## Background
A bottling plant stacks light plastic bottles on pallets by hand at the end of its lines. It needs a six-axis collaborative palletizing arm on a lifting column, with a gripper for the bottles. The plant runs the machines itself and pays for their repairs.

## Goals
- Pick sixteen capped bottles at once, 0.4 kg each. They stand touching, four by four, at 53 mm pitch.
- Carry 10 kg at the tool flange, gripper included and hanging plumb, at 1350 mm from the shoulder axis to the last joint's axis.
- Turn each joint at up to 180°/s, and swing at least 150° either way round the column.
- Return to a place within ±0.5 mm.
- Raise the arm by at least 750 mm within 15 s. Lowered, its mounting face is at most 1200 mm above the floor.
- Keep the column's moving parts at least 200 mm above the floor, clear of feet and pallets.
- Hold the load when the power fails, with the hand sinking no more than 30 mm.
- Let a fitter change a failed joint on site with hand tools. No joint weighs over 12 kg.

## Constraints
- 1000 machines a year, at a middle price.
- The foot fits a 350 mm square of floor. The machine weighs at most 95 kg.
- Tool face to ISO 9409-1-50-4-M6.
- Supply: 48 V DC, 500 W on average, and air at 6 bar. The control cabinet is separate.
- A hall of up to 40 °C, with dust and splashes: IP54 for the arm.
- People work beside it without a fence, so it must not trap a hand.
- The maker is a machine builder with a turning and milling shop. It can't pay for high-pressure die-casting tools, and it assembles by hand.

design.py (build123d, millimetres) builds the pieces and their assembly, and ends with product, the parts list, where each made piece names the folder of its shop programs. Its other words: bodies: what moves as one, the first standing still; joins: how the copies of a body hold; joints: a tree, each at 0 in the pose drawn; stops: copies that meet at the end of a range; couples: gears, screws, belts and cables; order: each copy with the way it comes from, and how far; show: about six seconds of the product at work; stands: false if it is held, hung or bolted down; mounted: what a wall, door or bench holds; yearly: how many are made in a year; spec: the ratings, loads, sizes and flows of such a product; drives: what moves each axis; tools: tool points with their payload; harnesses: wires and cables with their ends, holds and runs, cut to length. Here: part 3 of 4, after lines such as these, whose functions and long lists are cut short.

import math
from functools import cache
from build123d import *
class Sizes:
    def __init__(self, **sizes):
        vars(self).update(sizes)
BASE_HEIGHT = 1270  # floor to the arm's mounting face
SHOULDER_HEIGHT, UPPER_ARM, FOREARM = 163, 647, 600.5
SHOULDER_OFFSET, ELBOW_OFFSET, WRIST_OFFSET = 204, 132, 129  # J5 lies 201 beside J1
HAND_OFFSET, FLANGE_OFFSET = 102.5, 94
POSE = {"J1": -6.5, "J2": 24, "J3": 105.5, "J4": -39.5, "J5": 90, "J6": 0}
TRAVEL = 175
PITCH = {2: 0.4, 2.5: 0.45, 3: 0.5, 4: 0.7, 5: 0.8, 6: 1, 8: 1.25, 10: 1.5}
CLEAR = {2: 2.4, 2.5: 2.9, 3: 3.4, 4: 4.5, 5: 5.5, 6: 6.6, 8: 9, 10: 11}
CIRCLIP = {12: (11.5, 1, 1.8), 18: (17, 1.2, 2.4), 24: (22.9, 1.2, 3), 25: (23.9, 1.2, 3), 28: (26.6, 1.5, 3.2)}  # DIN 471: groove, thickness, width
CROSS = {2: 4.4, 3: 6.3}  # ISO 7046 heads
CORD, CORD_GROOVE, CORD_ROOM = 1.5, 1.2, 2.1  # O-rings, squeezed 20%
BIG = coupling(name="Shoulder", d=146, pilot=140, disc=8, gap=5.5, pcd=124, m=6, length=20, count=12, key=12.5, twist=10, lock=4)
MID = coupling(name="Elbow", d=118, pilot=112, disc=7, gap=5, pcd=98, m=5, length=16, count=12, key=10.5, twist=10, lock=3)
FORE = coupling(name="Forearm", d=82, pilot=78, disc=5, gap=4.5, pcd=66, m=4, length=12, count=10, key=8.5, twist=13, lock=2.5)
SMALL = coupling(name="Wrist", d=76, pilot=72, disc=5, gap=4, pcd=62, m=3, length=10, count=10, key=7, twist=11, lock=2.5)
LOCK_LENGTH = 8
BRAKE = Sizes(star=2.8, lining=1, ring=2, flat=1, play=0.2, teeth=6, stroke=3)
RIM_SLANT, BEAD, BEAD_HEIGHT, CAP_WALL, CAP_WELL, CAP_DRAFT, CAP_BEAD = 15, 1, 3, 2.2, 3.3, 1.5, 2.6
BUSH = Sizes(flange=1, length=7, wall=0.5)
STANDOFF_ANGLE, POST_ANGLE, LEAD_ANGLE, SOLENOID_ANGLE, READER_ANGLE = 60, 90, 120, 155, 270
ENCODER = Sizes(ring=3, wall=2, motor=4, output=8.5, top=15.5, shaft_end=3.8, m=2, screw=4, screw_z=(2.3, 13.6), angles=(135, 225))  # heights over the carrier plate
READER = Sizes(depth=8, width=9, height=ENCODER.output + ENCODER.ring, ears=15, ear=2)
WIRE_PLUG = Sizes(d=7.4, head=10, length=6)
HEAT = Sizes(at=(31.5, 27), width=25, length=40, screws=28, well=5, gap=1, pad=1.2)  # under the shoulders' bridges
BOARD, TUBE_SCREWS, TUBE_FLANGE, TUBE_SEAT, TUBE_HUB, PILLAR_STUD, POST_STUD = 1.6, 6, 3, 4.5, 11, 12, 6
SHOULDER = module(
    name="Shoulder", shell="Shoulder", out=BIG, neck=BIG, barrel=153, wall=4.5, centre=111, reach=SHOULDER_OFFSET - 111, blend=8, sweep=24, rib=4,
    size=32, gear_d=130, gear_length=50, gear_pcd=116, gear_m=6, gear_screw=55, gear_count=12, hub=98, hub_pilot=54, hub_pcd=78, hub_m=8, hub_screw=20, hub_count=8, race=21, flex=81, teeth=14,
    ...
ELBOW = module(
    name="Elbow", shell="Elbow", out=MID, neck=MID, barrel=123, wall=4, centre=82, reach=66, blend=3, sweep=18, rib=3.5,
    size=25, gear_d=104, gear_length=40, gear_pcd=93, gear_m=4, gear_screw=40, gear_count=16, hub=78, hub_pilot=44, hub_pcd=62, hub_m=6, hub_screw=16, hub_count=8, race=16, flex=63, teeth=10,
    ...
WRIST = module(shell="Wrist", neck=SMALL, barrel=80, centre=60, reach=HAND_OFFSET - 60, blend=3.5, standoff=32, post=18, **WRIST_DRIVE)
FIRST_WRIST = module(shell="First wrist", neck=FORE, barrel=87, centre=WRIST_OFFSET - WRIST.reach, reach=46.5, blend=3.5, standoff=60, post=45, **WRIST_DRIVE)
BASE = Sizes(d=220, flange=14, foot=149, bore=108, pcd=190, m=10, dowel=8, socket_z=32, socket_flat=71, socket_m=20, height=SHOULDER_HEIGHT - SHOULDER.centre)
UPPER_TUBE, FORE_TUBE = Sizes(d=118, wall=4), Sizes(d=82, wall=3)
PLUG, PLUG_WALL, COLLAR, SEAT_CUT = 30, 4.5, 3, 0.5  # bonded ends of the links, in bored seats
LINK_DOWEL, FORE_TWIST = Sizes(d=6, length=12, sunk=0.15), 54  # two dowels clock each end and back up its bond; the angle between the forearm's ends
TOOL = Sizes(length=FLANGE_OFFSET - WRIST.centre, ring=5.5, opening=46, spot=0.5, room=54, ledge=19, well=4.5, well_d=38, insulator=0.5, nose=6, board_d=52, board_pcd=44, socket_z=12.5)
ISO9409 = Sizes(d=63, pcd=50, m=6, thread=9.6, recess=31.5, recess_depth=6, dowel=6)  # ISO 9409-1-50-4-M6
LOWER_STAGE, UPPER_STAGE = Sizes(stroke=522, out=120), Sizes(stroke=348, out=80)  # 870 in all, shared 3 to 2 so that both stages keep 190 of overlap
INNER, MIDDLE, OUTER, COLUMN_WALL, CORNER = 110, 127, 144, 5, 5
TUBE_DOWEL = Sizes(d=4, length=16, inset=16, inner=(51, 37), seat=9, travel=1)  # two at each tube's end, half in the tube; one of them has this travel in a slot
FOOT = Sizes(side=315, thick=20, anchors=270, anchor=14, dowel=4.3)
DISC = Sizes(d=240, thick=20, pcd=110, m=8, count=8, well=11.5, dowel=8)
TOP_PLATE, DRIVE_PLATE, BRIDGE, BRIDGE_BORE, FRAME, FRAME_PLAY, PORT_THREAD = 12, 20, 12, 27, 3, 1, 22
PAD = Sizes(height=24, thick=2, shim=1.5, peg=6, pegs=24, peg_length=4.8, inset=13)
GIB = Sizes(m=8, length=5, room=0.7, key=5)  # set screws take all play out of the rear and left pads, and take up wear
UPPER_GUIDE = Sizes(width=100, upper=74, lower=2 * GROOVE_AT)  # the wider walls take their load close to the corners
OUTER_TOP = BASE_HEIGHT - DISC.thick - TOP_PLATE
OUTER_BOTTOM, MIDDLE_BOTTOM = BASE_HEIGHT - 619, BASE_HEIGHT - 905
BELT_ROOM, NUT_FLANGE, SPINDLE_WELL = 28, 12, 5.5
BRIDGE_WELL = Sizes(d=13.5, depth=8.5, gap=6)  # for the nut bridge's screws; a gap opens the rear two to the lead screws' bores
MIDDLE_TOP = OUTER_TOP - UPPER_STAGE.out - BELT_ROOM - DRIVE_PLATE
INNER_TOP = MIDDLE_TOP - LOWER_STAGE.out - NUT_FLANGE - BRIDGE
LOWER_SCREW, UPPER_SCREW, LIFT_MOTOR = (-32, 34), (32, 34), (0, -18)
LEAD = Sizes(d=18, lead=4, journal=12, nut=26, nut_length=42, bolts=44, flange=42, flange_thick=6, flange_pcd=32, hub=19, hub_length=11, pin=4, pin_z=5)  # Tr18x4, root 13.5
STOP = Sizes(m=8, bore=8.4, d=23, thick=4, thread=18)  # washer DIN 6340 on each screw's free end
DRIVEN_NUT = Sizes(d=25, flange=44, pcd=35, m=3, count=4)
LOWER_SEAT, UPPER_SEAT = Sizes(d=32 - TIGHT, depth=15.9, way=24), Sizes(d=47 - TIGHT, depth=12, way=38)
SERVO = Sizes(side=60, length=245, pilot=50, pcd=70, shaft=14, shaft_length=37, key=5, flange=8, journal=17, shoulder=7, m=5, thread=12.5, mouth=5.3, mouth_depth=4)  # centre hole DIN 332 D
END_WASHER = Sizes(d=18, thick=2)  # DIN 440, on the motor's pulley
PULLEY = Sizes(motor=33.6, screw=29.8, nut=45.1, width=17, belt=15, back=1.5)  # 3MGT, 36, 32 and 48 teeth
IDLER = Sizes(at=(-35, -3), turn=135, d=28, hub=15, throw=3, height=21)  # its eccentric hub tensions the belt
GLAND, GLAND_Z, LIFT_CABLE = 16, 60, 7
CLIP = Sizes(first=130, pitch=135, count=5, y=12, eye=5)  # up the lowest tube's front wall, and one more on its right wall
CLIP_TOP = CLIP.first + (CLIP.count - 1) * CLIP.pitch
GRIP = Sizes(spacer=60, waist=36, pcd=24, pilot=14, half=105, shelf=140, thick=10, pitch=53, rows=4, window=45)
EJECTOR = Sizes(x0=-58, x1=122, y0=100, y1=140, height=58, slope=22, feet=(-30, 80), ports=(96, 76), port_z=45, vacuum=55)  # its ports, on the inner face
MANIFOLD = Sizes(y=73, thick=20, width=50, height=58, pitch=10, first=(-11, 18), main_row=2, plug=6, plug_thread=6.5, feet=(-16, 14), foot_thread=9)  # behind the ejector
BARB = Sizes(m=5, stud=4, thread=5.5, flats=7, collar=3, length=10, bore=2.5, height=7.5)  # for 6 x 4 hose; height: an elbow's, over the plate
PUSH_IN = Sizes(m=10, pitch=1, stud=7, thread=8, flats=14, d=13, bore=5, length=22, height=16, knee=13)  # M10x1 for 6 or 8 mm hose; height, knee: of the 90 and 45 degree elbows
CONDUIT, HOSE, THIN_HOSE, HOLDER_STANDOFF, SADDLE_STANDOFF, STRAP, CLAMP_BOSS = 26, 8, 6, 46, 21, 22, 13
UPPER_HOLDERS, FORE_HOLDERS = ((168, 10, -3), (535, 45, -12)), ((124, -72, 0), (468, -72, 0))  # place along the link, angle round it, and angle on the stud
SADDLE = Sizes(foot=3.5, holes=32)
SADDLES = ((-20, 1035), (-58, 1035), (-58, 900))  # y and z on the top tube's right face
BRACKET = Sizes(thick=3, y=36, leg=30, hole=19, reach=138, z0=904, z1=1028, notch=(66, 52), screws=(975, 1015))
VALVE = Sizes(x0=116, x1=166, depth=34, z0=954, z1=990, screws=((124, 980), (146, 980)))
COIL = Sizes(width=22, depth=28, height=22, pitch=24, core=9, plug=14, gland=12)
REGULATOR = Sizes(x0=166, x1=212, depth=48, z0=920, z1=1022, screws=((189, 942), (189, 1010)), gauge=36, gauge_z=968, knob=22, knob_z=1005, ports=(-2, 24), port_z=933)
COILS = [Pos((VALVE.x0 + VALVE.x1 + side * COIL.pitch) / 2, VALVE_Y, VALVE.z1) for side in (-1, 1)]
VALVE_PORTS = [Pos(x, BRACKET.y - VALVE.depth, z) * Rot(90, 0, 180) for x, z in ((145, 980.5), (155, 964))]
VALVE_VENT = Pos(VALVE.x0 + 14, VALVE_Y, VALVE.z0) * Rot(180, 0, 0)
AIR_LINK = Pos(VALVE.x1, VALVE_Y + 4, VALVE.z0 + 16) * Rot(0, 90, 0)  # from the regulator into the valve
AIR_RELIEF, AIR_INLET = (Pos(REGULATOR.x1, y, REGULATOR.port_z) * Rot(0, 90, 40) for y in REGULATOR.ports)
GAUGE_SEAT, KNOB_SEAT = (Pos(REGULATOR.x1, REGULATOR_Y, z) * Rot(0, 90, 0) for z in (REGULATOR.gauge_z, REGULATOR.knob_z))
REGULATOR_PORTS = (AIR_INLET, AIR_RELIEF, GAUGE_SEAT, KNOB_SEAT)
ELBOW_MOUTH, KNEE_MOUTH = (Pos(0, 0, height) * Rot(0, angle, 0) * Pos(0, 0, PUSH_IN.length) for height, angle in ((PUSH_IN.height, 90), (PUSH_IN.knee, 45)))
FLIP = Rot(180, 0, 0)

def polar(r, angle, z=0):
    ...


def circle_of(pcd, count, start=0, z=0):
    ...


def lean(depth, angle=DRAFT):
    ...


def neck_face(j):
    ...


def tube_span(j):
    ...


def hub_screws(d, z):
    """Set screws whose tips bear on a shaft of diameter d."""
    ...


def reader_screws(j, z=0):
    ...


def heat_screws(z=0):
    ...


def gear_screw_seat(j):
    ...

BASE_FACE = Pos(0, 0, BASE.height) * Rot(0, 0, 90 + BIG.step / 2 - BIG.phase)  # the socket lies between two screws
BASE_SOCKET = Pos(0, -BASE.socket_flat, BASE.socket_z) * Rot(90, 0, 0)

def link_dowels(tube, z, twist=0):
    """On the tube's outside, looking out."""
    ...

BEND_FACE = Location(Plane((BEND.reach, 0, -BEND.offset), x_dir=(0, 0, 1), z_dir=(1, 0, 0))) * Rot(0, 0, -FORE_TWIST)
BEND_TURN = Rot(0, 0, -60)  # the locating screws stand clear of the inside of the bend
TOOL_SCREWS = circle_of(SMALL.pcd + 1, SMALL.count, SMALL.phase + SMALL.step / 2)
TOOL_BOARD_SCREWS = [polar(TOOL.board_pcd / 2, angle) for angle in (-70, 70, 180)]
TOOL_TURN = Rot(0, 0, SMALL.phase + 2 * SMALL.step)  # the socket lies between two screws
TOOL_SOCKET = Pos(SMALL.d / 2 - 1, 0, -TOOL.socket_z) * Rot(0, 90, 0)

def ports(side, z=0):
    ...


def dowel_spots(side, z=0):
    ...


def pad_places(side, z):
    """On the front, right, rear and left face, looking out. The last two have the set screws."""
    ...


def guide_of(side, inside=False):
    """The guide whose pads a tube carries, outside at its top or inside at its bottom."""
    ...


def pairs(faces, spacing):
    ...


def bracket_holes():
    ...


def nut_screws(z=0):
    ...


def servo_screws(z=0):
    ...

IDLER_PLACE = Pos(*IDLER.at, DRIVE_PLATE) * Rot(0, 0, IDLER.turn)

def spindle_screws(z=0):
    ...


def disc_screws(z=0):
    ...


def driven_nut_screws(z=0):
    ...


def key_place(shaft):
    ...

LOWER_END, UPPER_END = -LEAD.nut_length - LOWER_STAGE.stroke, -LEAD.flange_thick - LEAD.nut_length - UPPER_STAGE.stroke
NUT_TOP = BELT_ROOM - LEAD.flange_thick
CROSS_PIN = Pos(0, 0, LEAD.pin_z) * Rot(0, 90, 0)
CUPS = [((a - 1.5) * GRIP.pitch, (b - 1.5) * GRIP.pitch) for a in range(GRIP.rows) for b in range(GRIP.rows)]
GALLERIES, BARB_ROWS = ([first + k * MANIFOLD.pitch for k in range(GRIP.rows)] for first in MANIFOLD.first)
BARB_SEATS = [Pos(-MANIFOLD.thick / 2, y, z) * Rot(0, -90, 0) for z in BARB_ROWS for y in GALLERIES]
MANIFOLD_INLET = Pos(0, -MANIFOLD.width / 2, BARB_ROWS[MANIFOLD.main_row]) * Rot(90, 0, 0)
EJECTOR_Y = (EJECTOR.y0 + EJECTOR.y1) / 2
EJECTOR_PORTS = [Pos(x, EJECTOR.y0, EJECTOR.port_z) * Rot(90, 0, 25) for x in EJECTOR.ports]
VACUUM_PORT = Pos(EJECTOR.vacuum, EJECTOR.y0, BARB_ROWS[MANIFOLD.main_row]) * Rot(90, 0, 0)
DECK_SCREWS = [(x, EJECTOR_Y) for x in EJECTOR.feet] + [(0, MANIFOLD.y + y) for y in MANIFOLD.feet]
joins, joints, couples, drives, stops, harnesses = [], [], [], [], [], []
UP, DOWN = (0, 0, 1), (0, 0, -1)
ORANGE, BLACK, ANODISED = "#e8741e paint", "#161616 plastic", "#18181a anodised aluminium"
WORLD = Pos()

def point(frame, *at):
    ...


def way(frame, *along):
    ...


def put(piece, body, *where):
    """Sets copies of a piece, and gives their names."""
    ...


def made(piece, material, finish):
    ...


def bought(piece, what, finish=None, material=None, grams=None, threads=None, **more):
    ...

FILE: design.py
def thread(d, start, end, male=False, pitch=None):
    return {"male": male, "d": d, "pitch": pitch or PITCH[d], "from": list(start), "to": list(end)}


def screws(kind, m, length, body, frame, points, turn=WORLD):
    # Screws in the drives, couplings and column take medium thread-locker
    standard = {"Cap": "ISO4762", "Countersunk": "ISO10642", "Button": "ISO7380", "Pan": "ISO7045"}[kind]
    piece = bought(f"{kind} screw M{m}x{length}", f"{standard} M{m}x{length}", "stainless steel" if kind in ("Countersunk", "Pan") else "blackened steel")
    return put(piece, body, *[frame * Pos(p) * turn for p in points])


def cross_screws(m, length, body, frame, points, turn=WORLD):
    piece = bought(f"Cross screw M{m}x{length}", f"countersunk screw with cross recess, DIN 965, M{m} x {length}", "stainless steel", "stainless steel",
                   threads=[thread(m, (0, 0, (m - CROSS[m]) / 2), (0, 0, -length), male=True)])
    return put(piece, body, *[frame * Pos(p) * turn for p in points])


def step(names, frame=WORLD, along=UP, travel=60):
    return {"put": names, "from": way(frame, *along), "travel": travel}


def group(name, first, *steps):
    return {"group": name, "steps": [{"put": first}, *steps]}


def join(a, b, how):
    joins.extend([copy, b[0], how] for copy in a)


def hinge(name, on, moves, frame, **more):
    joints.append({"name": name, "type": "hinge", "on": on, "moves": moves, "at": point(frame, 0, 0, 0), "axis": way(frame, *UP), **more})


def set_screws(m, length, body, *where):
    return put(bought(f"Set screw M{m}x{length}", f"ISO4026 M{m}x{length}", "stainless steel"), body, *where)


def dowels(d, length, body, *where):
    return put(bought(f"Dowel {d}x{length}", f"ISO2338 {d}x{length}"), body, *where)


def bearing(name, fixed, turning, place, kind=None):
    """Outer and inner ring."""
    what = (f"{kind} {name}-2RS", "steel", "steel") if kind else (f"BEARING {name}",)
    return put(bought(f"Bearing {name} outer ring", *what), fixed, place) + put(bought(f"Bearing {name} inner ring", *what), turning, place)


def o_ring(bore, body, face):
    """In a groove under the face."""
    return put(bought(f"O-ring {bore}", f"ORING {bore}x{CORD}"), body, face * Pos(0, 0, CORD / 2 - CORD_GROOVE))


def circlip(d, body, place, shaft):
    clip = put(bought(f"Circlip {d}", f"circlip DIN 471, {d} x {CIRCLIP[d][1]}", "blackened steel", "spring steel", flexible=True), body, place)
    join(clip, shaft, "snap")
    return clip


def standoffs(m, length, stud, body, frame, radius, angle, z, count=3):
    piece = bought(f"Standoff M{m}x{length}", f"hexagon spacer, male-female, M{m} x {length}", "nickel", "brass",
                   threads=[thread(m, (0, 0, 0), (0, 0, -stud), male=True), thread(m, (0, 0, length), (0, 0, length - 8))])
    return put(piece, body, *[frame * Rot(0, 0, angle + 120 * k) * Pos(radius, 0, z) for k in range(count)])


def neck_screws(c, body, face):
    piece = bought(f"Hexagon screw M{c.m}x{c.length}", f"hexagon screw with captive washer, M{c.m} x {c.length}, 8.8", "blackened steel", "steel", threads=[thread(c.m, (0, 0, 0), (0, 0, -c.length), male=True)])
    return step(put(piece, body, *[face * Pos(p) for p in circle_of(c.pcd, c.count, c.phase, c.disc)]), face, UP, 30)


def gap_covers(c, body, frame, on):
    """Rubber band and sliding ring over a coupling's spanner gap."""
    rubber = put(made(f"{c.name} band", "rubber NBR", "black rubber"), body, frame)
    slider = put(made(f"{c.name} sliding ring", "acetal (POM)", BLACK), body, frame)
    join(rubber, on, "press")  # stretched on
    return [step(rubber, frame, DOWN, 30), step(slider, frame, DOWN, 30)]


def couple_on(name, c, body, face, brings_flange, swell=0):
    """Heads through the keyholes, a twist, then the locating screw. With the band rolled aside and the ring slid back, a thin open spanner tightens the heads through the gap."""
    lock = screws("Cap", c.lock, LOCK_LENGTH, body, face, [(c.d / 2 + swell, 0, c.disc / 2)], Rot(0, 90, 0))
    turn = {"at": point(face, 0, 0, 0), "axis": way(face, *UP), "angle": -c.twist if brings_flange else c.twist}
    return [{**step([f"@{name}"], face, UP if brings_flange else DOWN, 25), "turn": turn}, step(lock, face, (1, 0, 0), 12)]

def joint_module(axis, j, frame, face, case, output, speed, case_moves, sense):
    """One drive module. frame: its housing, on the body case; face: its output flange, on the body output."""
    n, rotor, clutch, pin, s, deck = j.name, f"{axis} rotor", f"{axis} star", f"{axis} brake", j.solenoid, frame * Pos(0, 0, j.deck)
    # Torques are those of the catalogue's gear sets; their casing is to the arm maker's order
    gearing = f"strain wave reducer size {j.size}, {j.ratio}:1, hollow, with sealed crossed roller bearing"
    motor = f"frameless brushless motor {j.stator} x {j.stack_length}, 48 V {j.watts} W"
    magnet = f"pull solenoid {s.d} mm, 12 V 2 W, spring return"
    hub_holes = circle_of(j.hub_pcd, j.hub_count, 180 / j.hub_count)
    shell = put(made(f"{j.shell} housing", "aluminium A356", ORANGE), case, frame)
    stator = put(bought(f"{n} stator", motor, "copper", "steel", j.grams[3]), case, frame)
    magnets = put(bought(f"{n} rotor", motor, "nickel", "steel", j.grams[4]), rotor, frame)
    shaft = put(made(f"{n} motor shaft", "alloy steel 42CrMo4", "steel"), rotor, frame)
    linings = put(bought(f"{n} brake lining", f"resin-bonded friction washer {j.rotor_seat + BRAKE.play} x {2 * j.collar} x {BRAKE.lining}", "#5b4a3a plastic", "phenolic laminate"), rotor,
                  frame * Pos(0, 0, j.star - BRAKE.lining), frame * Pos(0, 0, j.star + BRAKE.star))
    star = put(made(f"{n} brake star", "wear steel 450 HB", "steel"), clutch, frame * Rot(0, 0, SOLENOID_ANGLE + 180 / BRAKE.teeth) * Pos(0, 0, j.star))
    presser = put(made(f"{n} brake ring", "steel C45", "blackened steel"), rotor, frame * Pos(0, 0, j.brake_ring))
    spring = put(bought(f"{n} brake spring", f"disc spring {2 * j.collar} x {j.rotor_seat + BRAKE.play} x {j.spring.thick}, {j.spring.free} high, {j.spring.newtons} N at {j.spring.fitted}",
                        "blackened steel", "spring steel", flexible=True), rotor, frame * Pos(0, 0, j.brake_ring + BRAKE.ring))
    clip = circlip(j.rotor_seat, rotor, frame * Pos(0, 0, j.brake_clip), shaft)
    front, rear = (bearing(j.bearing_name, case, rotor, frame * Pos(0, 0, z)) for z in (j.front, j.rear))
    preload = put(bought(f"{n} bearing spring", f"wave washer for a {j.bearing[1]} mm bearing", "blackened steel", "spring steel", flexible=True), case, frame)
    carrier = put(made(f"{n} carrier plate", "aluminium 6061-T6", "aluminium"), case, frame)
    pillars = standoffs(3, j.standoff, PILLAR_STUD, case, frame, j.standoff_r, STANDOFF_ANGLE, j.deck)
    seal = put(bought(f"{n} shaft seal", f"radial shaft seal {j.bearing[0]} x {j.seal[0]} x {j.seal[1]}", "black rubber", "rubber NBR"), case, frame * Pos(0, 0, j.web))
    spline = put(bought(f"{n} circular spline", gearing, "steel", "steel", j.grams[0]), case, frame)
    flex = put(bought(f"{n} flexspline", gearing, "steel", "steel", j.grams[1], [thread(j.hub_m, (x, y, j.gear), (x, y, j.gear + j.race - 2)) for x, y, _ in hub_holes]), output, face)
    wave = put(bought(f"{n} wave generator", gearing, "steel", "steel", j.grams[2]), rotor, frame)
    gear_seal = o_ring(j.o_ring, case, frame * Pos(0, 0, j.web))
    gear_screws = screws("Cap", j.gear_m, j.gear_screw, case, frame, circle_of(j.gear_pcd, j.gear_count, 0, gear_screw_seat(j)), FLIP)
    flange = put(made(f"{n} output flange", "aluminium 7075-T6", ANODISED), output, face)
    flange_screws = screws("Cap", j.hub_m, j.hub_screw, output, face * Pos(0, 0, j.hub_m + 0.5), hub_holes, FLIP)
    collar = put(made(f"{n} tube flange", "stainless steel 303", "stainless steel"), output, face)
    tube = put(made(f"{n} wire tube", "stainless steel 304", "stainless steel"), output, face)
    bushes = put(made(f"{n} wire bush", "PA6", "white plastic"), output, face, face * Pos(0, 0, tube_span(j)[1] + BUSH.flange) * FLIP)
    collar_screws = cross_screws(2, 8, output, face, circle_of(j.tube_pcd, TUBE_SCREWS), FLIP)
    fast_hub = put(made(f"{n} motor hub", "stainless steel 303", "stainless steel"), rotor, deck)
    slow_hub = put(made(f"{n} output hub", "stainless steel 303", "stainless steel"), output, deck)
    steady = bearing(j.tube_bearing_name, rotor, output, deck * Pos(0, 0, ENCODER.motor), "thin ball bearing")  # its seals keep the reducer's grease in
    hub_fixing = [(set_screws(ENCODER.m, ENCODER.screw, body, deck * place), deck * place) for body, d, z in zip((rotor, output), (j.bearing[0], j.tube[0]), ENCODER.screw_z) for place in hub_screws(d, z)]
    fast = put(bought(f"{n} motor encoder ring", f"magnetic encoder ring {j.ring_bore:g} x {2 * j.track:g}, 17 bit", "dark grey plastic", "steel"), rotor, deck * Pos(0, 0, ENCODER.motor))
    slow = put(bought(f"{n} output encoder ring", f"magnetic encoder ring {j.ring_bore:g} x {2 * j.track:g}, absolute, 19 bit", "dark grey plastic", "steel"), output, deck * Pos(0, 0, ENCODER.output))
    reader = put(bought("Encoder reader", "two-track magnetic encoder read head, SPI, 3.3 V", BLACK, "PBT", 3), case, frame * Rot(0, 0, READER_ANGLE) * Pos(j.track + 0.5 + READER.depth / 2, 0, j.deck))
    reader_fixing = screws("Cap", 2, 6, case, frame, reader_screws(j, j.deck + READER.ear))
    seat = frame * Pos(polar(j.pin_r, SOLENOID_ANGLE, j.deck))
    coil = put(bought(f"{s.name} solenoid", magnet, "nickel", "steel", s.grams, [thread(s.m, (0, 0, 0), (0, 0, -s.nose), male=True)]), case, seat)
    plunger = put(bought(f"{s.name} brake pin", magnet, "steel", "steel"), pin, seat)
    posts = standoffs(j.small_m, j.post, POST_STUD, case, frame, j.post_r, POST_ANGLE, j.deck)
    board = put(made(f"{n} drive board", "FR4", "green plastic"), case, frame * Pos(0, 0, j.board))
    tie_post = standoffs(j.small_m, j.post, POST_STUD, case, frame * Pos(j.tie_post), 0, 30, j.deck, count=1)
    grip = put(bought(f"{n} grommet", f"slit strain-relief grommet {j.bundle} x {j.board_hole} x {BOARD}", "black rubber", "rubber EPDM"), case, frame * Pos(0, 0, j.board))
    cooling = []
    if j is SHOULDER:
        cooling = [put(made("Heat block", "aluminium 6061-T6", "aluminium"), case, deck), screws("Cap", 3, 30, case, deck, heat_screws(j.post - HEAT.gap - HEAT.well)),
                   put(bought("Gap pad", f"self-adhesive insulating thermal gap pad {HEAT.length} x {HEAT.width} x {HEAT.pad}, 3 W/mK", "grey rubber", "silicone"), case, deck * Pos(0, 0, j.post - HEAT.gap))]
        join(cooling[2], cooling[0], "glue")
    board_screws = screws("Pan", j.small_m, 6, case, frame, circle_of(2 * j.post_r, 3, POST_ANGLE, j.board + BOARD))
    foam = put(made(f"{j.shell} gasket", "foam", "black rubber"), case, frame * Pos(0, 0, j.rim - lean(j.barrel / 2, RIM_SLANT)) * Rot(0, -RIM_SLANT, 0))
    lid = put(made(f"{j.shell} cap", "PC-ABS", BLACK), case, frame)
    lid_screws = screws("Cap", 3, 8, case, frame, circle_of(2 * j.standoff_r, 3, STANDOFF_ANGLE, j.top - CAP_WELL))

    for a, b in ((stator, shell), (magnets, shaft), (tube, collar), (fast, fast_hub), (slow, slow_hub), (bushes, tube), (foam, shell)):
        join(a, b, "glue")
    # The rear outer ring is only a push fit, J6, and gives under its wave washer. The cam and the front outer ring have retaining compound too
    for a, b in ((front[:1], shell), (rear[:1], carrier), (front[1:] + rear[1:], shaft), (wave, shaft), (seal, shell), (steady[:1], fast_hub), (steady[1:], slow_hub)):
        join(a, b, "press")
    hinge(axis, *((output, case) if case_moves else (case, output)), frame * Pos(0, 0, j.gear + j.race / 2) * sense, range=[-TRAVEL - POSE[axis], TRAVEL - POSE[axis]])
    hinge(rotor, case, rotor, frame * Pos(0, 0, j.stack) * sense)
    hinge(clutch, rotor, clutch, frame * Pos(0, 0, j.star + BRAKE.star / 2), holds_by=linings[1:] + star)
    couples.append({"follows": rotor, "drive": axis, "ratio": j.ratio if case_moves else -j.ratio, "between": wave + flex, "unit": True})
    # The live coil holds the pin in
    joints.append({"name": pin, "type": "slide", "on": case, "moves": pin, "at": point(seat, 0, 0, 0), "axis": way(frame, *DOWN), "range": [0, BRAKE.stroke], "holds_by": plunger + coil})
    stops.extend({"joint": pin, "at": at, "between": plunger + coil} for at in (0, BRAKE.stroke))
    drives.append({"joint": axis, "by": stator + magnets, "rated": j.rated, "peak": j.peak, "speed": speed, "brake": True})

    back, fore = (lambda names, travel=60: step(names, frame, UP, travel)), (lambda names, travel=70: step(names, frame, DOWN, travel))
    build = [
        group(f"{axis} shaft", shaft, *[back(names) for names in (linings[:1], star, linings[1:], presser, spring, clip)], fore(magnets, 100)),
        group(f"{axis} output hub", slow_hub, fore(slow, 20)),
        group(f"{axis} encoders", fast_hub, back(fast, 20), back(steady, 20), back([f"@{axis} output hub"], 20), *[step(names, place, UP, 6) for names, place in hub_fixing]),
        group(f"{axis} reducer", spline + flex + wave, back(gear_seal)),  # the cam is pressed on first and the splines slide over it; one step here
        group(f"{axis} wire tube", collar, back(tube), fore(bushes[:1])),
        group(axis, shell, back(stator, 140), back(front, 140), back([f"@{axis} shaft"], 160), back(rear, 90), back(preload, 90), back(carrier, 90), back(pillars, 90),
              fore(seal), fore([f"@{axis} reducer"]), fore(gear_screws), *gap_covers(j.out, case, frame, shell), fore(flange), fore(flange_screws),
              fore([f"@{axis} wire tube"], 160), fore(collar_screws), back([f"@{axis} encoders"]), back(bushes[1:]), back(reader), back(reader_fixing), back(coil + plunger, 80),
              back(foam, 70), back(posts + tie_post, 70), *map(back, cooling), back(board), back(board_screws), back(grip), neck_screws(j.neck, case, frame * neck_face(j)))]
    return Sizes(axis=axis, j=j, frame=frame, board=board[0], stator=stator[0], coil=coil[0], reader=reader[0], tie_post=tie_post[0], grommet=grip[0], bush=bushes[:1], face=face, wired=board_screws[0],
                 build=build, close=[back(lid, 70), back(lid_screws, 20)])


def link(body, tube_piece, size, ends):
    """A tube with a flange bonded and dowelled into each end. ends: piece, coupling and coupling face."""
    tube = put(made(tube_piece, "aluminium 6061-T6", ORANGE), body, ends[0][2] * Pos(0, 0, ends[0][1].cover + COLLAR))
    dowel, steps = bought("Link dowel", f"ISO2338 {LINK_DOWEL.d}x{LINK_DOWEL.length}", ORANGE), []
    for piece, c, face in ends:
        end = put(made(piece, "aluminium 6061-T6", ORANGE), body, face)
        join(end, tube, "glue")
        steps.append(step(end, face, DOWN))
        for place in link_dowels(size, c.cover + COLLAR + PLUG / 2):
            pin = put(dowel, body, face * place * Pos(0, 0, -LINK_DOWEL.length - LINK_DOWEL.sunk))
            join(pin, end, "press")
            steps.append(step(pin, face * place, UP, 15))
        steps += gap_covers(c, body, face, end)
    return tube, steps


def holders(name, body, frame, tube_copy, tube, spots):
    """Band clamps with conduit holders on the back of a link. Gives each holder with the frame of its eye, and the steps."""
    r, seats = tube.d / 2, [frame * Pos(0, 0, z) * Rot(0, 0, 180 + roll) for z, roll, _ in spots]
    bands = put(bought(f"{name} band clamp", f"bolted band clamp {tube.d} x {STRAP} with M8 boss", "stainless steel", "stainless steel", threads=[thread(8, (r + CLAMP_BOSS, 0, 0), (r + 2, 0, 0))]), body, *seats)
    grips = put(bought("Conduit holder", "hinged conduit clip 26 mm with M8 stud", BLACK, "PA6", threads=[thread(8, (0, 0, 0), (0, 0, -9), male=True)]), body,
                *[seat * Pos(r + CLAMP_BOSS, 0, 0) * Rot(0, 90, 90 + swivel) for seat, (_, _, swivel) in zip(seats, spots)])
    eyes = [frame * Rot(0, 0, roll) * Pos(-r - HOLDER_STANDOFF, 0, z) * Rot(-swivel, 0, 0) for z, roll, swivel in spots]
    join(bands, tube_copy, "clamp")
    return list(zip(grips, eyes)), [step(bands[:1], frame, UP, 480), step(bands[1:], frame, UP, 120), *[step([grip], seat, (1, 0, 0), 20) for grip, seat in zip(grips, seats)]]


def guide_pads(body, side, z, inside=False):
    """A pad on its shim on each face of a tube, outside at its top or inside at its bottom, and four set screws."""
    guide, faces = guide_of(side, inside), pad_places(side, z)
    shim = made("Wide pad shim" if guide is UPPER_GUIDE else "Pad shim", "stainless steel 304", "stainless steel")
    pad = made("Wide guide pad" if guide is UPPER_GUIDE else "Guide pad", "acetal (POM)", "#b4b5b2 plastic")
    seats = [place * Pos(0, 0, -COLUMN_WALL) * FLIP for place in faces] if inside else faces
    gibs = [step(set_screws(GIB.m, GIB.length, body, *pairs([place], guide.lower if inside else guide.upper)), place, UP, 10) for place in faces[2:]]
    return gibs + [step(put(piece, body, seat * Pos(0, 0, up)), seat, UP, 10) for seat in seats for piece, up in ((shim, 0), (pad, PAD.shim))]


def end_dowels(body, tube, side, z):
    pins = dowels(TUBE_DOWEL.d, TUBE_DOWEL.length, body, *[Pos(at) for at in dowel_spots(side, z - TUBE_DOWEL.length / 2)])
    join(pins, tube, "press")
    return pins


def end_stop(body, place):
    """Washer and screw on a lead screw's free end, fitted after its nut."""
    return put(bought("Stop washer", "heavy washer DIN 6340, 8.4 x 23 x 4", "blackened steel", "steel"), body, place), screws("Cap", STOP.m, 20, body, place, [(0, 0, -STOP.thick)], FLIP)


PORT_STUD = [thread(PUSH_IN.m, (0, 0, 0), (0, 0, -PUSH_IN.stud), True, PUSH_IN.pitch)]


def port_threads(*ports):
    return [thread(PUSH_IN.m, point(port, 0, 0, 0), point(port, 0, 0, -PUSH_IN.thread), pitch=PUSH_IN.pitch) for port in ports]


def air_fittings(piece, what, finish, body, *ports):
    return put(bought(piece, f"{what}, with sealing ring", finish, "brass" if finish == "nickel" else "PBT", threads=PORT_STUD), body, *ports)


def module_frame(link_frame, j, at, neck, toward_cap):
    return link_frame * Location(Plane(at, x_dir=neck, z_dir=toward_cap)) * Pos(0, 0, -j.centre)


# ---- Column
MIDDLE_STAGE, TOP_STAGE = "middle stage", "top stage"
PLATE_TOP, BRIDGE_TOP = MIDDLE_TOP + DRIVE_PLATE, INNER_TOP + BRIDGE
SILVER = "#b4b5b2 anodised aluminium"
foot = put(made("Foot", "mild steel S235", "dark grey paint"), "frame", WORLD)
foot_screws = screws("Countersunk", 8, 40, "frame", WORLD, ports(INNER), FLIP)
inner_tube = put(made("Inner tube", "aluminium 6063-T6", SILVER), "frame", Pos(0, 0, FOOT.thick))
middle_tube = put(made("Middle tube", "aluminium 6063-T6", SILVER), MIDDLE_STAGE, Pos(0, 0, MIDDLE_BOTTOM))
outer_tube = put(made("Outer tube", "aluminium 6063-T6", SILVER), TOP_STAGE, Pos(0, 0, OUTER_BOTTOM))
inner_pads, middle_pads = guide_pads("frame", INNER, INNER_TOP - PAD.inset), guide_pads(MIDDLE_STAGE, MIDDLE, MIDDLE_TOP - PAD.inset)
middle_liners, outer_liners = guide_pads(MIDDLE_STAGE, MIDDLE, MIDDLE_BOTTOM + PAD.inset, True), guide_pads(TOP_STAGE, OUTER, OUTER_BOTTOM + PAD.inset, True)
foot_dowels, bridge_dowels = (end_dowels("frame", inner_tube, INNER, z) for z in (FOOT.thick, INNER_TOP))
plate_dowels, top_dowels = end_dowels(MIDDLE_STAGE, middle_tube, MIDDLE, MIDDLE_TOP), end_dowels(TOP_STAGE, outer_tube, OUTER, OUTER_TOP)
middle_frame = put(made("Middle guide frame", "acetal (POM)", BLACK), MIDDLE_STAGE, Pos(0, 0, MIDDLE_BOTTOM))
outer_frame = put(made("Outer guide frame", "acetal (POM)", BLACK), TOP_STAGE, Pos(0, 0, OUTER_BOTTOM))
# The frames only wipe and carry no load: their screws are snug, 1.5 Nm, and locked
middle_frame_screws = screws("Button", 6, 16, MIDDLE_STAGE, WORLD, ports(MIDDLE, MIDDLE_BOTTOM - FRAME), FLIP)
outer_frame_screws = screws("Button", 6, 16, TOP_STAGE, WORLD, ports(OUTER, OUTER_BOTTOM - FRAME), FLIP)
bridge = put(made("Nut bridge", "aluminium 6061-T6", "aluminium"), "frame", Pos(0, 0, INNER_TOP))
bridge_screws = screws("Cap", 8, 20, "frame", WORLD, ports(INNER, BRIDGE_TOP - BRIDGE_WELL.depth))
drive_plate = put(made("Drive plate", "aluminium 6061-T6", "aluminium"), MIDDLE_STAGE, Pos(0, 0, MIDDLE_TOP))
plate_screws = screws("Cap", 6, 30, MIDDLE_STAGE, WORLD, ports(MIDDLE, PLATE_TOP))
top_plate = put(made("Top plate", "aluminium 6061-T6", SILVER), TOP_STAGE, Pos(0, 0, OUTER_TOP))
top_screws = screws("Cap", 6, 25, TOP_STAGE, WORLD, ports(OUTER, OUTER_TOP + TOP_PLATE - 6.5))
disc = put(made("Adapter disc", "aluminium 6061-T6", "#2c2d2f anodised aluminium"), TOP_STAGE, Pos(0, 0, BASE_HEIGHT - DISC.thick))
disc_fixing = screws("Cap", DISC.m, 20, TOP_STAGE, WORLD, disc_screws(BASE_HEIGHT - DISC.well))
disc_dowels = dowels(DISC.dowel, 24, TOP_STAGE, *[Pos(at) for at in circle_of(DISC.pcd, 2, 0, OUTER_TOP)])

SERVO_NAME = "integrated servo gearmotor 60 mm with brake and absolute encoder, 48 V 400 W, 5:1, 6 Nm at 600 rpm, CAN"
LOWER_SET, UPPER_SET = (f"rolled lead screw Tr18x4 {hand}-hand with flange nut, finished to order by its maker" for hand in ("right", "left"))
UPPER_HEAD = Pos(*UPPER_SCREW, OUTER_TOP)
servo = put(bought("Lift motor", SERVO_NAME, "black paint", "aluminium", 3000), MIDDLE_STAGE, Pos(*LIFT_MOTOR, MIDDLE_TOP))
servo_shaft = put(bought("Lift motor shaft", SERVO_NAME, "steel", "steel", threads=[thread(SERVO.m, (0, 0, SERVO.shaft_length - SERVO.mouth_depth), (0, 0, SERVO.shaft_length - SERVO.thread))]), "lift rotor", Pos(*LIFT_MOTOR, MIDDLE_TOP))
servo_fixing = screws("Cap", 5, 20, MIDDLE_STAGE, WORLD, servo_screws(MIDDLE_TOP - SERVO.flange), FLIP)
lower_screw = put(bought("Lower lead screw", LOWER_SET, "steel", "steel", threads=[thread(STOP.m, (0, 0, LOWER_END), (0, 0, LOWER_END + STOP.thread))]), "lower screw", Pos(*LOWER_SCREW, MIDDLE_TOP))
lower_nut = put(bought("Lower nut", LOWER_SET, "bronze", "bronze"), "frame", Pos(*LOWER_SCREW, BRIDGE_TOP))
nut_fixing = screws("Cap", 5, 16, "frame", WORLD, nut_screws(BRIDGE_TOP + NUT_FLANGE - 6))
upper_screw = put(bought("Upper lead screw", UPPER_SET, "steel", "steel", threads=[thread(STOP.m, (0, 0, UPPER_END), (0, 0, UPPER_END + STOP.thread))]), TOP_STAGE, UPPER_HEAD)
upper_nut = put(bought("Upper nut", UPPER_SET, "bronze", "bronze"), "upper nut", Pos(*UPPER_SCREW, PLATE_TOP))
pulley_fixing = screws("Countersunk", DRIVEN_NUT.m, 12, "upper nut", Pos(*UPPER_SCREW, PLATE_TOP), driven_nut_screws(NUT_TOP))
screw_flange = put(made("Screw flange", "free-cutting steel 11SMnPb30", "blackened steel"), TOP_STAGE, UPPER_HEAD)
cross_pin = dowels(LEAD.pin, 18, TOP_STAGE, UPPER_HEAD * CROSS_PIN * Pos(0, 0, -9))
spindle_fixing = screws("Cap", 5, 12, TOP_STAGE, WORLD, spindle_screws(OUTER_TOP + TOP_PLATE - SPINDLE_WELL))
lower_stop, lower_stop_screw = end_stop("lower screw", Pos(*LOWER_SCREW, MIDDLE_TOP + LOWER_END))
upper_stop, upper_stop_screw = end_stop(TOP_STAGE, UPPER_HEAD * Pos(0, 0, UPPER_END))
lower_bearing = bearing("3201", MIDDLE_STAGE, "lower screw", Pos(*LOWER_SCREW, MIDDLE_TOP), "double-row angular ball bearing")
upper_bearing = bearing("6005", MIDDLE_STAGE, "upper nut", Pos(*UPPER_SCREW, PLATE_TOP - UPPER_SEAT.depth))
motor_pulley = put(bought("Motor pulley", "keyed timing pulley 3MGT-15, 36 teeth, bore 14", "steel", "steel"), "lift rotor", Pos(*LIFT_MOTOR, PLATE_TOP))
# It slides onto the key, and a locked screw in the shaft's end clamps it to the shoulder while the motor's brake holds
PULLEY_END = Pos(*LIFT_MOTOR, PLATE_TOP + PULLEY.width + 1)
end_washer = put(bought("End washer", f"washer DIN 440, {CLEAR[SERVO.m]} x {END_WASHER.d} x {END_WASHER.thick}", "zinc steel", "steel"), "lift rotor", PULLEY_END)
end_screw = screws("Cap", SERVO.m, 12, "lift rotor", PULLEY_END, [(0, 0, END_WASHER.thick)])
screw_pulley = put(bought("Screw pulley", "keyed timing pulley 3MGT-15, 32 teeth, bore 12", "steel", "steel"), "lower screw", Pos(*LOWER_SCREW, PLATE_TOP))
nut_pulley = put(bought("Nut pulley", "timing pulley 3MGT-15, 48 teeth, bore 25, with four tapped side holes", "steel", "steel",
                        threads=[thread(DRIVEN_NUT.m, (x, y, z), (x, y, z - 10)) for x, y, z in driven_nut_screws(PULLEY.width + 1)]), "upper nut", Pos(*UPPER_SCREW, PLATE_TOP))
belt = put(bought("Belt", "timing belt 306-3MGT-15", "black rubber", "rubber"), MIDDLE_STAGE, Pos(0, 0, PLATE_TOP + 2))
IDLER_NAME, IDLER_FRAME = "ball-bearing belt tension roller 28 x 17 on an eccentric hub", Pos(0, 0, MIDDLE_TOP) * IDLER_PLACE
idler = put(bought("Idler hub", IDLER_NAME, "steel", "steel"), MIDDLE_STAGE, IDLER_FRAME) + put(bought("Idler roller", IDLER_NAME, "steel", "steel"), "idler", IDLER_FRAME)
idler_screw = screws("Cap", 5, 30, MIDDLE_STAGE, IDLER_FRAME, [(IDLER.throw, 0, IDLER.height)])
lower_key = put(bought("Key", "parallel key DIN 6885 A 4 x 4 x 14", "steel", "steel"), "lower screw", Pos(*LOWER_SCREW, PLATE_TOP) * key_place(LEAD.journal))
lower_clip = circlip(LEAD.journal, "lower screw", Pos(*LOWER_SCREW, PLATE_TOP + PULLEY.width + 1), lower_screw)
upper_clip = circlip(DRIVEN_NUT.d, "upper nut", Pos(*UPPER_SCREW, PLATE_TOP - UPPER_SEAT.depth) * FLIP, upper_nut)
gland = put(bought("Gland", f"GLAND M{GLAND}"), "frame", Pos(0, INNER / 2, GLAND_Z) * Rot(-90, 0, 0))
CLIPS = [Pos(0, COLUMN_WALL - INNER / 2, CLIP.first + k * CLIP.pitch) * Rot(0, 0, -90) * Rot(0, -90, 90) for k in range(CLIP.count)] + [Pos(INNER / 2 - COLUMN_WALL, CLIP.y, CLIP_TOP) * Rot(0, -90, 90)]
clips = put(bought("Cable clip", f"self-adhesive cable clip {LIFT_CABLE} mm", "white plastic", "PA6"), "frame", *CLIPS)

join(clips, inner_tube, "glue")
# Shoulders carry the weight, circlips and the cross pin the pull, keys and the nut's screws the torque. Both outer rings have retaining compound too
for pair in ((lower_bearing[:1] + upper_bearing[:1], drive_plate), (lower_bearing[1:] + screw_pulley, lower_screw),
             (upper_bearing[1:] + nut_pulley, upper_nut), (cross_pin, upper_screw), (disc_dowels, top_plate)):
    join(*pair, "press")
LOWER_RANGE, UPPER_RANGE = ([-stage.out, stage.stroke - stage.out] for stage in (LOWER_STAGE, UPPER_STAGE))
joints += [{"name": "lift", "type": "slide", "on": "frame", "moves": MIDDLE_STAGE, "at": [0, 0, INNER_TOP], "axis": UP, "range": LOWER_RANGE},
           {"name": "upper lift", "type": "slide", "on": MIDDLE_STAGE, "moves": TOP_STAGE, "at": [0, 0, MIDDLE_TOP], "axis": UP, "range": UPPER_RANGE}]
for turning, centre in (("lower screw", LOWER_SCREW), ("lift rotor", LIFT_MOTOR), ("upper nut", UPPER_SCREW), ("idler", IDLER.at)):
    hinge(turning, MIDDLE_STAGE, turning, Pos(*centre, MIDDLE_TOP + DRIVE_PLATE / 2))
couples += [{"follows": "lower screw", "drive": "lift", "ratio": 360 / LEAD.lead, "between": lower_screw + lower_nut, "unit": True},
            {"follows": "lift rotor", "drive": "lower screw", "between": motor_pulley + screw_pulley, "belt": belt[0]},
            {"follows": "upper nut", "drive": "lower screw", "between": nut_pulley + screw_pulley, "belt": belt[0]},
            {"follows": "idler", "drive": "lower screw", "between": idler[1:] + screw_pulley, "belt": belt[0], "crossed": True},  # it runs on the belt's back
            {"follows": "upper lift", "drive": "upper nut", "ratio": LEAD.lead / 360, "between": upper_screw + upper_nut, "unit": True}]
stops += [{"joint": "lift", "at": LOWER_RANGE[0], "between": drive_plate + lower_nut}, {"joint": "lift", "at": LOWER_RANGE[1], "between": lower_stop + lower_nut}]
# 6 Nm x 32/36 on the lower screw at 40% efficiency: 1980 N and 75 mm/s at the top plate. With 10 kg at full reach and height the joint
# needs 1130 N for the weight and, with the arm over a corner, 1480 N for the guides' friction (0.2, on pads 173 and 165 apart).
drives.append({"joint": "lift", "by": servo + servo_shaft, "rated": 3300, "peak": 5000, "speed": 45, "brake": True})

order = [
    group("driven nut", upper_nut, step(nut_pulley, along=DOWN), step(pulley_fixing)),
    group("upper spindle", upper_screw, step(screw_flange), step(cross_pin, along=(1, 0, 0), travel=25), step(["@driven nut"], along=DOWN, travel=400)),
    group("lift drive", drive_plate, step(lower_bearing, along=DOWN), step(upper_bearing), step(["@upper spindle"], travel=400), step(upper_clip, along=DOWN, travel=400),
          step(upper_stop, along=DOWN), step(upper_stop_screw, along=DOWN), step(servo + servo_shaft, along=DOWN), step(servo_fixing, along=DOWN, travel=280),
          step(motor_pulley), step(end_washer), step(end_screw)),
    group("lower spindle", lower_screw + lower_nut, step(lower_stop, along=DOWN), step(lower_stop_screw, along=DOWN)),
    group("middle slide", middle_tube, *middle_liners, *middle_pads),
    group("outer slide", outer_tube, *outer_liners),
    group("column", inner_tube, step(clips[:3], along=DOWN, travel=420), step(clips[3:], travel=450), step(bridge_dowels), step(bridge), step(bridge_screws), step(["@lower spindle"], travel=480), step(nut_fixing),
          *inner_pads, step(["@middle slide"], along=DOWN, travel=MIDDLE_TOP), step(plate_dowels), step(["@lift drive"], travel=400), step(plate_screws),
          step(lower_key, along=(1, 0, 0), travel=5), step(screw_pulley), step(lower_clip, travel=10), step(belt, travel=320), step(idler, along=(-0.8, -0.6, 0)), step(idler_screw),
          step(["@outer slide"], along=DOWN, travel=OUTER_TOP), step(outer_frame, along=DOWN, travel=700), step(outer_frame_screws, along=DOWN, travel=30),
          step(middle_frame, along=DOWN, travel=400), step(middle_frame_screws, along=DOWN, travel=30),
          step(top_dowels), step(top_plate), step(top_screws), step(spindle_fixing), step(gland, along=(0, 1, 0)), step(foot_dowels, along=DOWN), step(foot, along=DOWN), step(foot_screws, along=DOWN)),
    {"put": ["@column"]}, step(disc_dowels), step(disc), step(disc_fixing)]

# ---- Arm. In each link's frame z runs along the link and y along the parallel axes.
MOUNT = Pos(0, 0, BASE_HEIGHT)
SHOULDER_FRAME = MOUNT * Pos(0, 0, SHOULDER_HEIGHT) * Rot(0, 0, 180 + POSE["J1"])
UPPER_FRAME = SHOULDER_FRAME * Pos(0, -SHOULDER_OFFSET, 0) * Rot(0, POSE["J2"], 0)
FORE_FRAME = UPPER_FRAME * Pos(0, ELBOW_OFFSET, UPPER_ARM) * Rot(0, POSE["J3"], 0)
WRIST_FRAME = FORE_FRAME * Pos(0, -WRIST_OFFSET, FOREARM) * Rot(0, POSE["J4"], 0)
HAND_FRAME = WRIST_FRAME * Pos(0, 0, HAND_OFFSET) * Rot(0, 0, POSE["J5"])
F1 = module_frame(SHOULDER_FRAME, SHOULDER, (0, 0, 0), (0, -1, 0), UP)
F2 = module_frame(UPPER_FRAME, SHOULDER, (0, 0, 0), UP, (0, -1, 0))
F3 = module_frame(UPPER_FRAME, ELBOW, (0, 0, UPPER_ARM), DOWN, (0, -1, 0))
F4 = module_frame(FORE_FRAME, FIRST_WRIST, (0, 0, FOREARM), DOWN, (0, 1, 0))
F5 = module_frame(WRIST_FRAME, WRIST, (0, 0, 0), (0, 1, 0), DOWN)
F6 = module_frame(HAND_FRAME, WRIST, (0, 0, 0), DOWN, (0, 1, 0))
BEND_FRAME = module_frame(FORE_FRAME, ELBOW, (0, -ELBOW_OFFSET, 0), UP, (0, -1, 0))
TOOL_FRAME = F6 * Rot(0, 0, 180 - POSE["J6"])
TOOL_FACE = TOOL_FRAME * TOOL_TURN.inverse()
N1, N2, N3, N4, N5, N6 = (f * neck_face(j) for f, j in ((F1, SHOULDER), (F2, SHOULDER), (F3, ELBOW), (F4, FIRST_WRIST), (F5, WRIST), (F6, WRIST)))

base = put(made("Base", "aluminium A356", "#161616 paint"), TOP_STAGE, MOUNT)
base_dowels = dowels(BASE.dowel, 24, TOP_STAGE, *[MOUNT * Pos(p) for p in circle_of(BASE.pcd, 2, 0, -12)])
base_screws = screws("Cap", BASE.m, 30, TOP_STAGE, MOUNT, circle_of(BASE.pcd, 4, 45, BASE.flange))
base_socket = put(bought("Base socket", "M23 panel socket with leads, 6 pins, 28 A, earth pin bonded to its shell", "nickel", "brass", 45, [thread(BASE.socket_m, (0, 0, 0), (0, 0, -12), True, 1.5), thread(23, (0, 0, 18), (0, 0, 4), True, 1)]), TOP_STAGE, MOUNT * BASE_SOCKET)
base_plug = put(bought("Base plug", "M23 cable plug, 6 pins, 28 A", "nickel", "brass", 110, [thread(23, (0, 0, 8), (0, 0, 18), pitch=1)]), TOP_STAGE, MOUNT * BASE_SOCKET)
join(base_dowels, disc, "press")

J1 = joint_module("J1", SHOULDER, F1, MOUNT * BASE_FACE, "shoulder", TOP_STAGE, 180, True, WORLD)
J2 = joint_module("J2", SHOULDER, F2, N1, "upper arm", "shoulder", 180, True, FLIP)
J3 = joint_module("J3", ELBOW, F3, BEND_FRAME * BEND_TURN, "upper arm", "forearm", 180, False, FLIP)
J4 = joint_module("J4", FIRST_WRIST, F4, N5, "forearm", "wrist", 180, False, WORLD)
J5 = joint_module("J5", WRIST, F5, N6, "wrist", "hand", 180, False, FLIP)
J6 = joint_module("J6", WRIST, F6, TOOL_FACE, "hand", "tool", 180, False, FLIP)
MODULES = (J1, J2, J3, J4, J5, J6)

upper_tube, upper_ends = link("upper arm", "Upper arm tube", UPPER_TUBE, [("Upper arm root", BIG, N2), ("Upper arm head", MID, N3)])
fore_tube, fore_ends = link("forearm", "Forearm tube", FORE_TUBE, [("Forearm end", FORE, BEND_FRAME * BEND_FACE), ("Forearm end", FORE, N4)])
upper_eyes, upper_clamps = holders("Upper arm", "upper arm", UPPER_FRAME, upper_tube, UPPER_TUBE, UPPER_HOLDERS)
fore_eyes, fore_clamps = holders("Forearm", "forearm", FORE_FRAME, fore_tube, FORE_TUBE, FORE_HOLDERS)
elbow_casting = put(made("Elbow casting", "aluminium A356", ORANGE), "forearm", BEND_FRAME)

tool_flange = put(made("Tool flange", "aluminium 6061-T6", ANODISED), "tool", TOOL_FRAME)
tool_ring = put(made("Tool ring", "aluminium 6061-T6", ANODISED), "tool", TOOL_FACE)
insulator = put(made("Board insulator", "PC V0", BLACK), "tool", TOOL_FRAME * Pos(0, 0, -TOOL.ledge))
tool_board = put(made("Tool board", "FR4", "green plastic"), "tool", TOOL_FRAME * Pos(0, 0, TOOL.insulator - TOOL.ledge))
tool_board_screws = screws("Pan", 2.5, 6, "tool", TOOL_FRAME * Pos(0, 0, BOARD + TOOL.insulator - TOOL.ledge), TOOL_BOARD_SCREWS)
tool_socket = put(bought("Tool socket", "M8 panel socket, 8 pins, with leads and cap", "nickel", "brass", 9, [thread(8, (0, 0, 0), (0, 0, -9), True, 1)]), "tool", TOOL_FRAME * TOOL_SOCKET)
tool_screws = cross_screws(3, 12, "tool", TOOL_FACE, TOOL_SCREWS)
wire_plug = put(bought("Wire plug", f"slit strain-relief plug {WRIST.bundle} x {WIRE_PLUG.d} x {WIRE_PLUG.length}", "black rubber", "rubber EPDM"), "tool", J6.face)
join(wire_plug, J6.bush, "press")

order += [
    step(base_dowels), step(base), step(base_screws), step(base_socket, along=(0, -1, 0)), neck_screws(BIG, TOP_STAGE, MOUNT * BASE_FACE),
    *J1.build, *couple_on("J1", BIG, TOP_STAGE, MOUNT * BASE_FACE, True),
    *J2.build, *couple_on("J2", BIG, "shoulder", N1, True),
    group("upper link", upper_tube, *upper_ends, *upper_clamps), *couple_on("upper link", BIG, "upper arm", N2, True),
    *J3.build, *couple_on("J3", MID, "upper arm", N3, False),
    group("elbow", elbow_casting, neck_screws(MID, "forearm", BEND_FRAME * BEND_TURN), neck_screws(FORE, "forearm", BEND_FRAME * BEND_FACE)), *couple_on("elbow", MID, "forearm", BEND_FRAME * BEND_TURN, False, 0.3),
    group("fore link", fore_tube, *fore_ends, *fore_clamps), *couple_on("fore link", FORE, "forearm", BEND_FRAME * BEND_FACE, True, 0.6),
    *J4.build, *couple_on("J4", FORE, "forearm", N4, False),
    *J5.build, *couple_on("J5", SMALL, "wrist", N5, False),
    *J6.build, *couple_on("J6", SMALL, "hand", N6, False), step(wire_plug, F6, DOWN),
    group("tool end", tool_flange, step(insulator, TOOL_FRAME), step(tool_board, TOOL_FRAME), step(tool_board_screws, TOOL_FRAME), step(tool_socket, TOOL_FRAME, (1, 0, 0)), step(tool_ring, TOOL_FRAME), step(tool_screws, TOOL_FRAME),
          neck_screws(SMALL, "tool", TOOL_FACE)), *couple_on("tool end", SMALL, "tool", TOOL_FACE, False, -TOOL.spot),
    *[closing for m in MODULES for closing in m.close]]

# ---- Gripper
BRIGHT_ELBOW = "all-metal push-in swivel elbow M10x1 for 8 mm hose"
FLANGE = TOOL_FRAME * Pos(0, 0, -TOOL.length)
DECK = FLANGE * Pos(0, 0, -GRIP.spacer)
MANIFOLD_FRAME = DECK * Pos(0, MANIFOLD.y, 0)
# Each row of barbs serves a quarter of the plate. For each barb: its cup, the way that cup's elbow is swivelled, and the hose's free length
CUP_HOSES = (((6, 165, 120), (2, 85, 89), (3, 15, 64), (7, 215, 135)),
             ((4, -75, 68), (5, -70, 117), (1, -45, 116), (0, -10, 135)),
             ((9, -100, 144), (8, -140, 102), (13, -115, 181), (12, -150, 150)),
             ((10, -60, 206), (11, -70, 254), (15, -105, 267), (14, -115, 219)))
CUP_ELBOWS = [DECK * Pos(CUPS[cup]) * Rot(0, 0, turn) for cup, turn, _ in sorted(sum(CUP_HOSES, ()))]
spacer = put(made("Gripper spacer", "aluminium 6061-T6", ANODISED), "tool", FLANGE)
spacer_dowel = dowels(ISO9409.dowel, 14, "tool", FLANGE * Pos(ISO9409.pcd / 2, 0, -8))
spacer_screws = screws("Cap", ISO9409.m, 16, "tool", FLANGE, circle_of(ISO9409.pcd, 4, 45, -8), FLIP)
gripper_plate = put(made("Gripper plate", "aluminium 6061-T6", ANODISED), "tool", DECK)
gripper_screws = screws("Cap", 5, 20, "tool", DECK, circle_of(GRIP.pcd, 4, 0, -GRIP.thick), FLIP)
cups = put(bought("Suction cup", "bellows suction cup 22 mm on M5 stem with sealing washer and check valve", "black rubber", "silicone", 11, [thread(5, (0, 0, 0), (0, 0, 5), male=True)]), "tool", *[DECK * Pos(x, y, -GRIP.thick) for x, y in CUPS])
BARB_STUD = [thread(BARB.m, (0, 0, 0), (0, 0, -BARB.stud), male=True)]
elbows = put(bought("Hose elbow", "barbed swivel elbow M5 with sealing washer, for 6 x 4 hose", BLACK, "brass", 4, BARB_STUD), "tool", *CUP_ELBOWS)
ejector = put(bought("Ejector", "multi-stage vacuum ejector 100 l/min with non-return valve, silencer and blow-off port", "#8b8d8b plastic", "PBT", 450,
                     [thread(4, (x, EJECTOR_Y, 0), (x, EJECTOR_Y, 11)) for x in EJECTOR.feet] + port_threads(*EJECTOR_PORTS, VACUUM_PORT)), "tool", DECK)
ejector_screws, manifold_screws = (screws("Cap", 4, length, "tool", DECK, [(x, y, -GRIP.thick) for x, y in spots], FLIP) for length, spots in ((20, DECK_SCREWS[:2]), (16, DECK_SCREWS[2:])))
manifold = put(made("Manifold", "aluminium 6061-T6", ANODISED), "tool", MANIFOLD_FRAME)
barbs = put(bought("Hose barb", "barbed fitting M5 with sealing washer, for 6 x 4 hose", "nickel", "brass", threads=BARB_STUD), "tool", *[MANIFOLD_FRAME * seat for seat in BARB_SEATS])
gallery_plugs = set_screws(MANIFOLD.plug, 5, "tool", *[MANIFOLD_FRAME * Pos(0, y, MANIFOLD.height) for y in GALLERIES])  # set in thread sealant
vacuum_fitting = air_fittings("Air fitting", "push-in fitting M10x1 for 8 mm hose", "nickel", "tool", DECK * VACUUM_PORT)
ejector_knees = air_fittings("Air knee", "push-in swivel elbow, 45 degrees, M10x1 for 6 mm hose", BLACK, "tool", *[DECK * port for port in EJECTOR_PORTS])
vacuum_elbow = air_fittings("Air elbow", BRIGHT_ELBOW, "nickel", "tool", MANIFOLD_FRAME * MANIFOLD_INLET)
join(spacer_dowel, spacer, "press")
order += [
    group("spacer", spacer, step(spacer_dowel)), step(["@spacer"], along=DOWN), step(spacer_screws, along=DOWN, travel=80),
    group("manifold", manifold, step(gallery_plugs, travel=15), step(barbs, DECK, (-1, 0, 0), 15), step(vacuum_elbow, DECK, (0, -1, 0), 15)),
    group("gripper", gripper_plate, step(cups, along=DOWN), step(elbows), step(ejector), step(ejector_screws, along=DOWN), step(vacuum_fitting + ejector_knees, DECK, (0, -1, 0), 15),
          step(["@manifold"]), step(manifold_screws, along=DOWN)),
    step(["@gripper"], along=DOWN, travel=80), step(gripper_screws, along=DOWN)]

# ---- Valve unit and saddles on the top tube
RIGHT, BEHIND = (1, 0, 0), (0, 1, 0)
saddles = put(bought("Conduit saddle", "hinged conduit clip 26 mm with foot", BLACK, "PA6"), TOP_STAGE, *[Pos(OUTER / 2, y, z) * Rot(0, 90, 90) for y, z in SADDLES])
bracket = put(made("Valve bracket", "steel DC01", "#161616 paint"), TOP_STAGE, WORLD)
wall_screws = [copy for m, grip in ((4, SADDLE.foot), (5, BRACKET.thick))
               for copy in screws("Button", m, 8, TOP_STAGE, Pos(grip, 0, OUTER_BOTTOM), [tuple(place.position) for place, d in bracket_holes() if d == m], Rot(0, 90, 0))]
VALVE_UNIT, REGULATOR_UNIT = "modular double 3/2 valve, suction side normally open, blow-off side normally closed, twin pilot coils 24 V 3 W with plugs", "modular relieving filter regulator, 0 to 8 bar, with knob and gauge"
valve, regulator = (put(bought(piece, what, finish, "aluminium", grams, [thread(4, (x, BRACKET.y, z), (x, BRACKET.y - 9, z)) for x, z in unit.screws] + port_threads(*ways)), TOP_STAGE, WORLD) for piece, what, finish, grams, unit, ways in (
    ("Solenoid valve", VALVE_UNIT, BLACK, 150, VALVE, (*VALVE_PORTS, VALVE_VENT)), ("Regulator", REGULATOR_UNIT, "#8b8d8b paint", 360, REGULATOR, REGULATOR_PORTS)))
valve_coils = put(bought("Valve coil", VALVE_UNIT, "zinc steel", "steel", 45), TOP_STAGE, *COILS)
coil_plugs = put(bought("Coil plug", VALVE_UNIT, BLACK, "PA6", 10), TOP_STAGE, *[coil * Pos(0, 0, COIL.height) for coil in COILS])
gauge = put(bought("Regulator gauge", REGULATOR_UNIT, "#55585a plastic", "PC", 15, PORT_STUD), TOP_STAGE, GAUGE_SEAT)
knob = put(bought("Regulator knob", REGULATOR_UNIT, "#6b2a24 plastic", "acetal (POM)", 5, PORT_STUD), TOP_STAGE, KNOB_SEAT)
unit_fixing = screws("Button", 4, 10, TOP_STAGE, WORLD, [(x, BRACKET.y + BRACKET.thick, z) for unit in (VALVE, REGULATOR) for x, z in unit.screws], Rot(-90, 0, 0))
air_nipple = put(bought("Air nipple", "plug-in double nipple 12 x 16 with two O-rings", "nickel", "brass"), TOP_STAGE, AIR_LINK)
air_elbows = air_fittings("Air elbow", BRIGHT_ELBOW, "nickel", TOP_STAGE, AIR_INLET, AIR_RELIEF)
valve_elbows = air_fittings("Valve elbow", "push-in swivel elbow M10x1 for 6 mm hose", "#3a3c3e plastic", TOP_STAGE, *VALVE_PORTS)
vent = air_fittings("Vent silencer", "sintered silencer M10x1", "nickel", TOP_STAGE, VALVE_VENT)
silencer = put(bought("Silencer", "plug-in silencer with 8 mm stem", "#e9e9e4 plastic", "HDPE"), TOP_STAGE, AIR_RELIEF * ELBOW_MOUTH)
join(silencer, air_elbows[1:], "press")  # pushed into the elbow's collet
order += [group("valve", valve + valve_coils + coil_plugs, step(vent, along=DOWN, travel=15), *[step([elbow], along=(0, -1, 0), travel=30) for elbow in valve_elbows]),
          group("regulator", regulator + gauge + knob, *[step([elbow], along=RIGHT, travel=30) for elbow in air_elbows], step(silencer, AIR_RELIEF * ELBOW_MOUTH, UP, 20)),
          step(saddles + bracket, along=RIGHT), step(wall_screws, along=RIGHT), step(["@valve"], along=RIGHT, travel=120), step(air_nipple, along=RIGHT), step(["@regulator"], along=RIGHT),
          step(unit_fixing, along=BEHIND), step(base_plug, along=(0, -1, 0))]
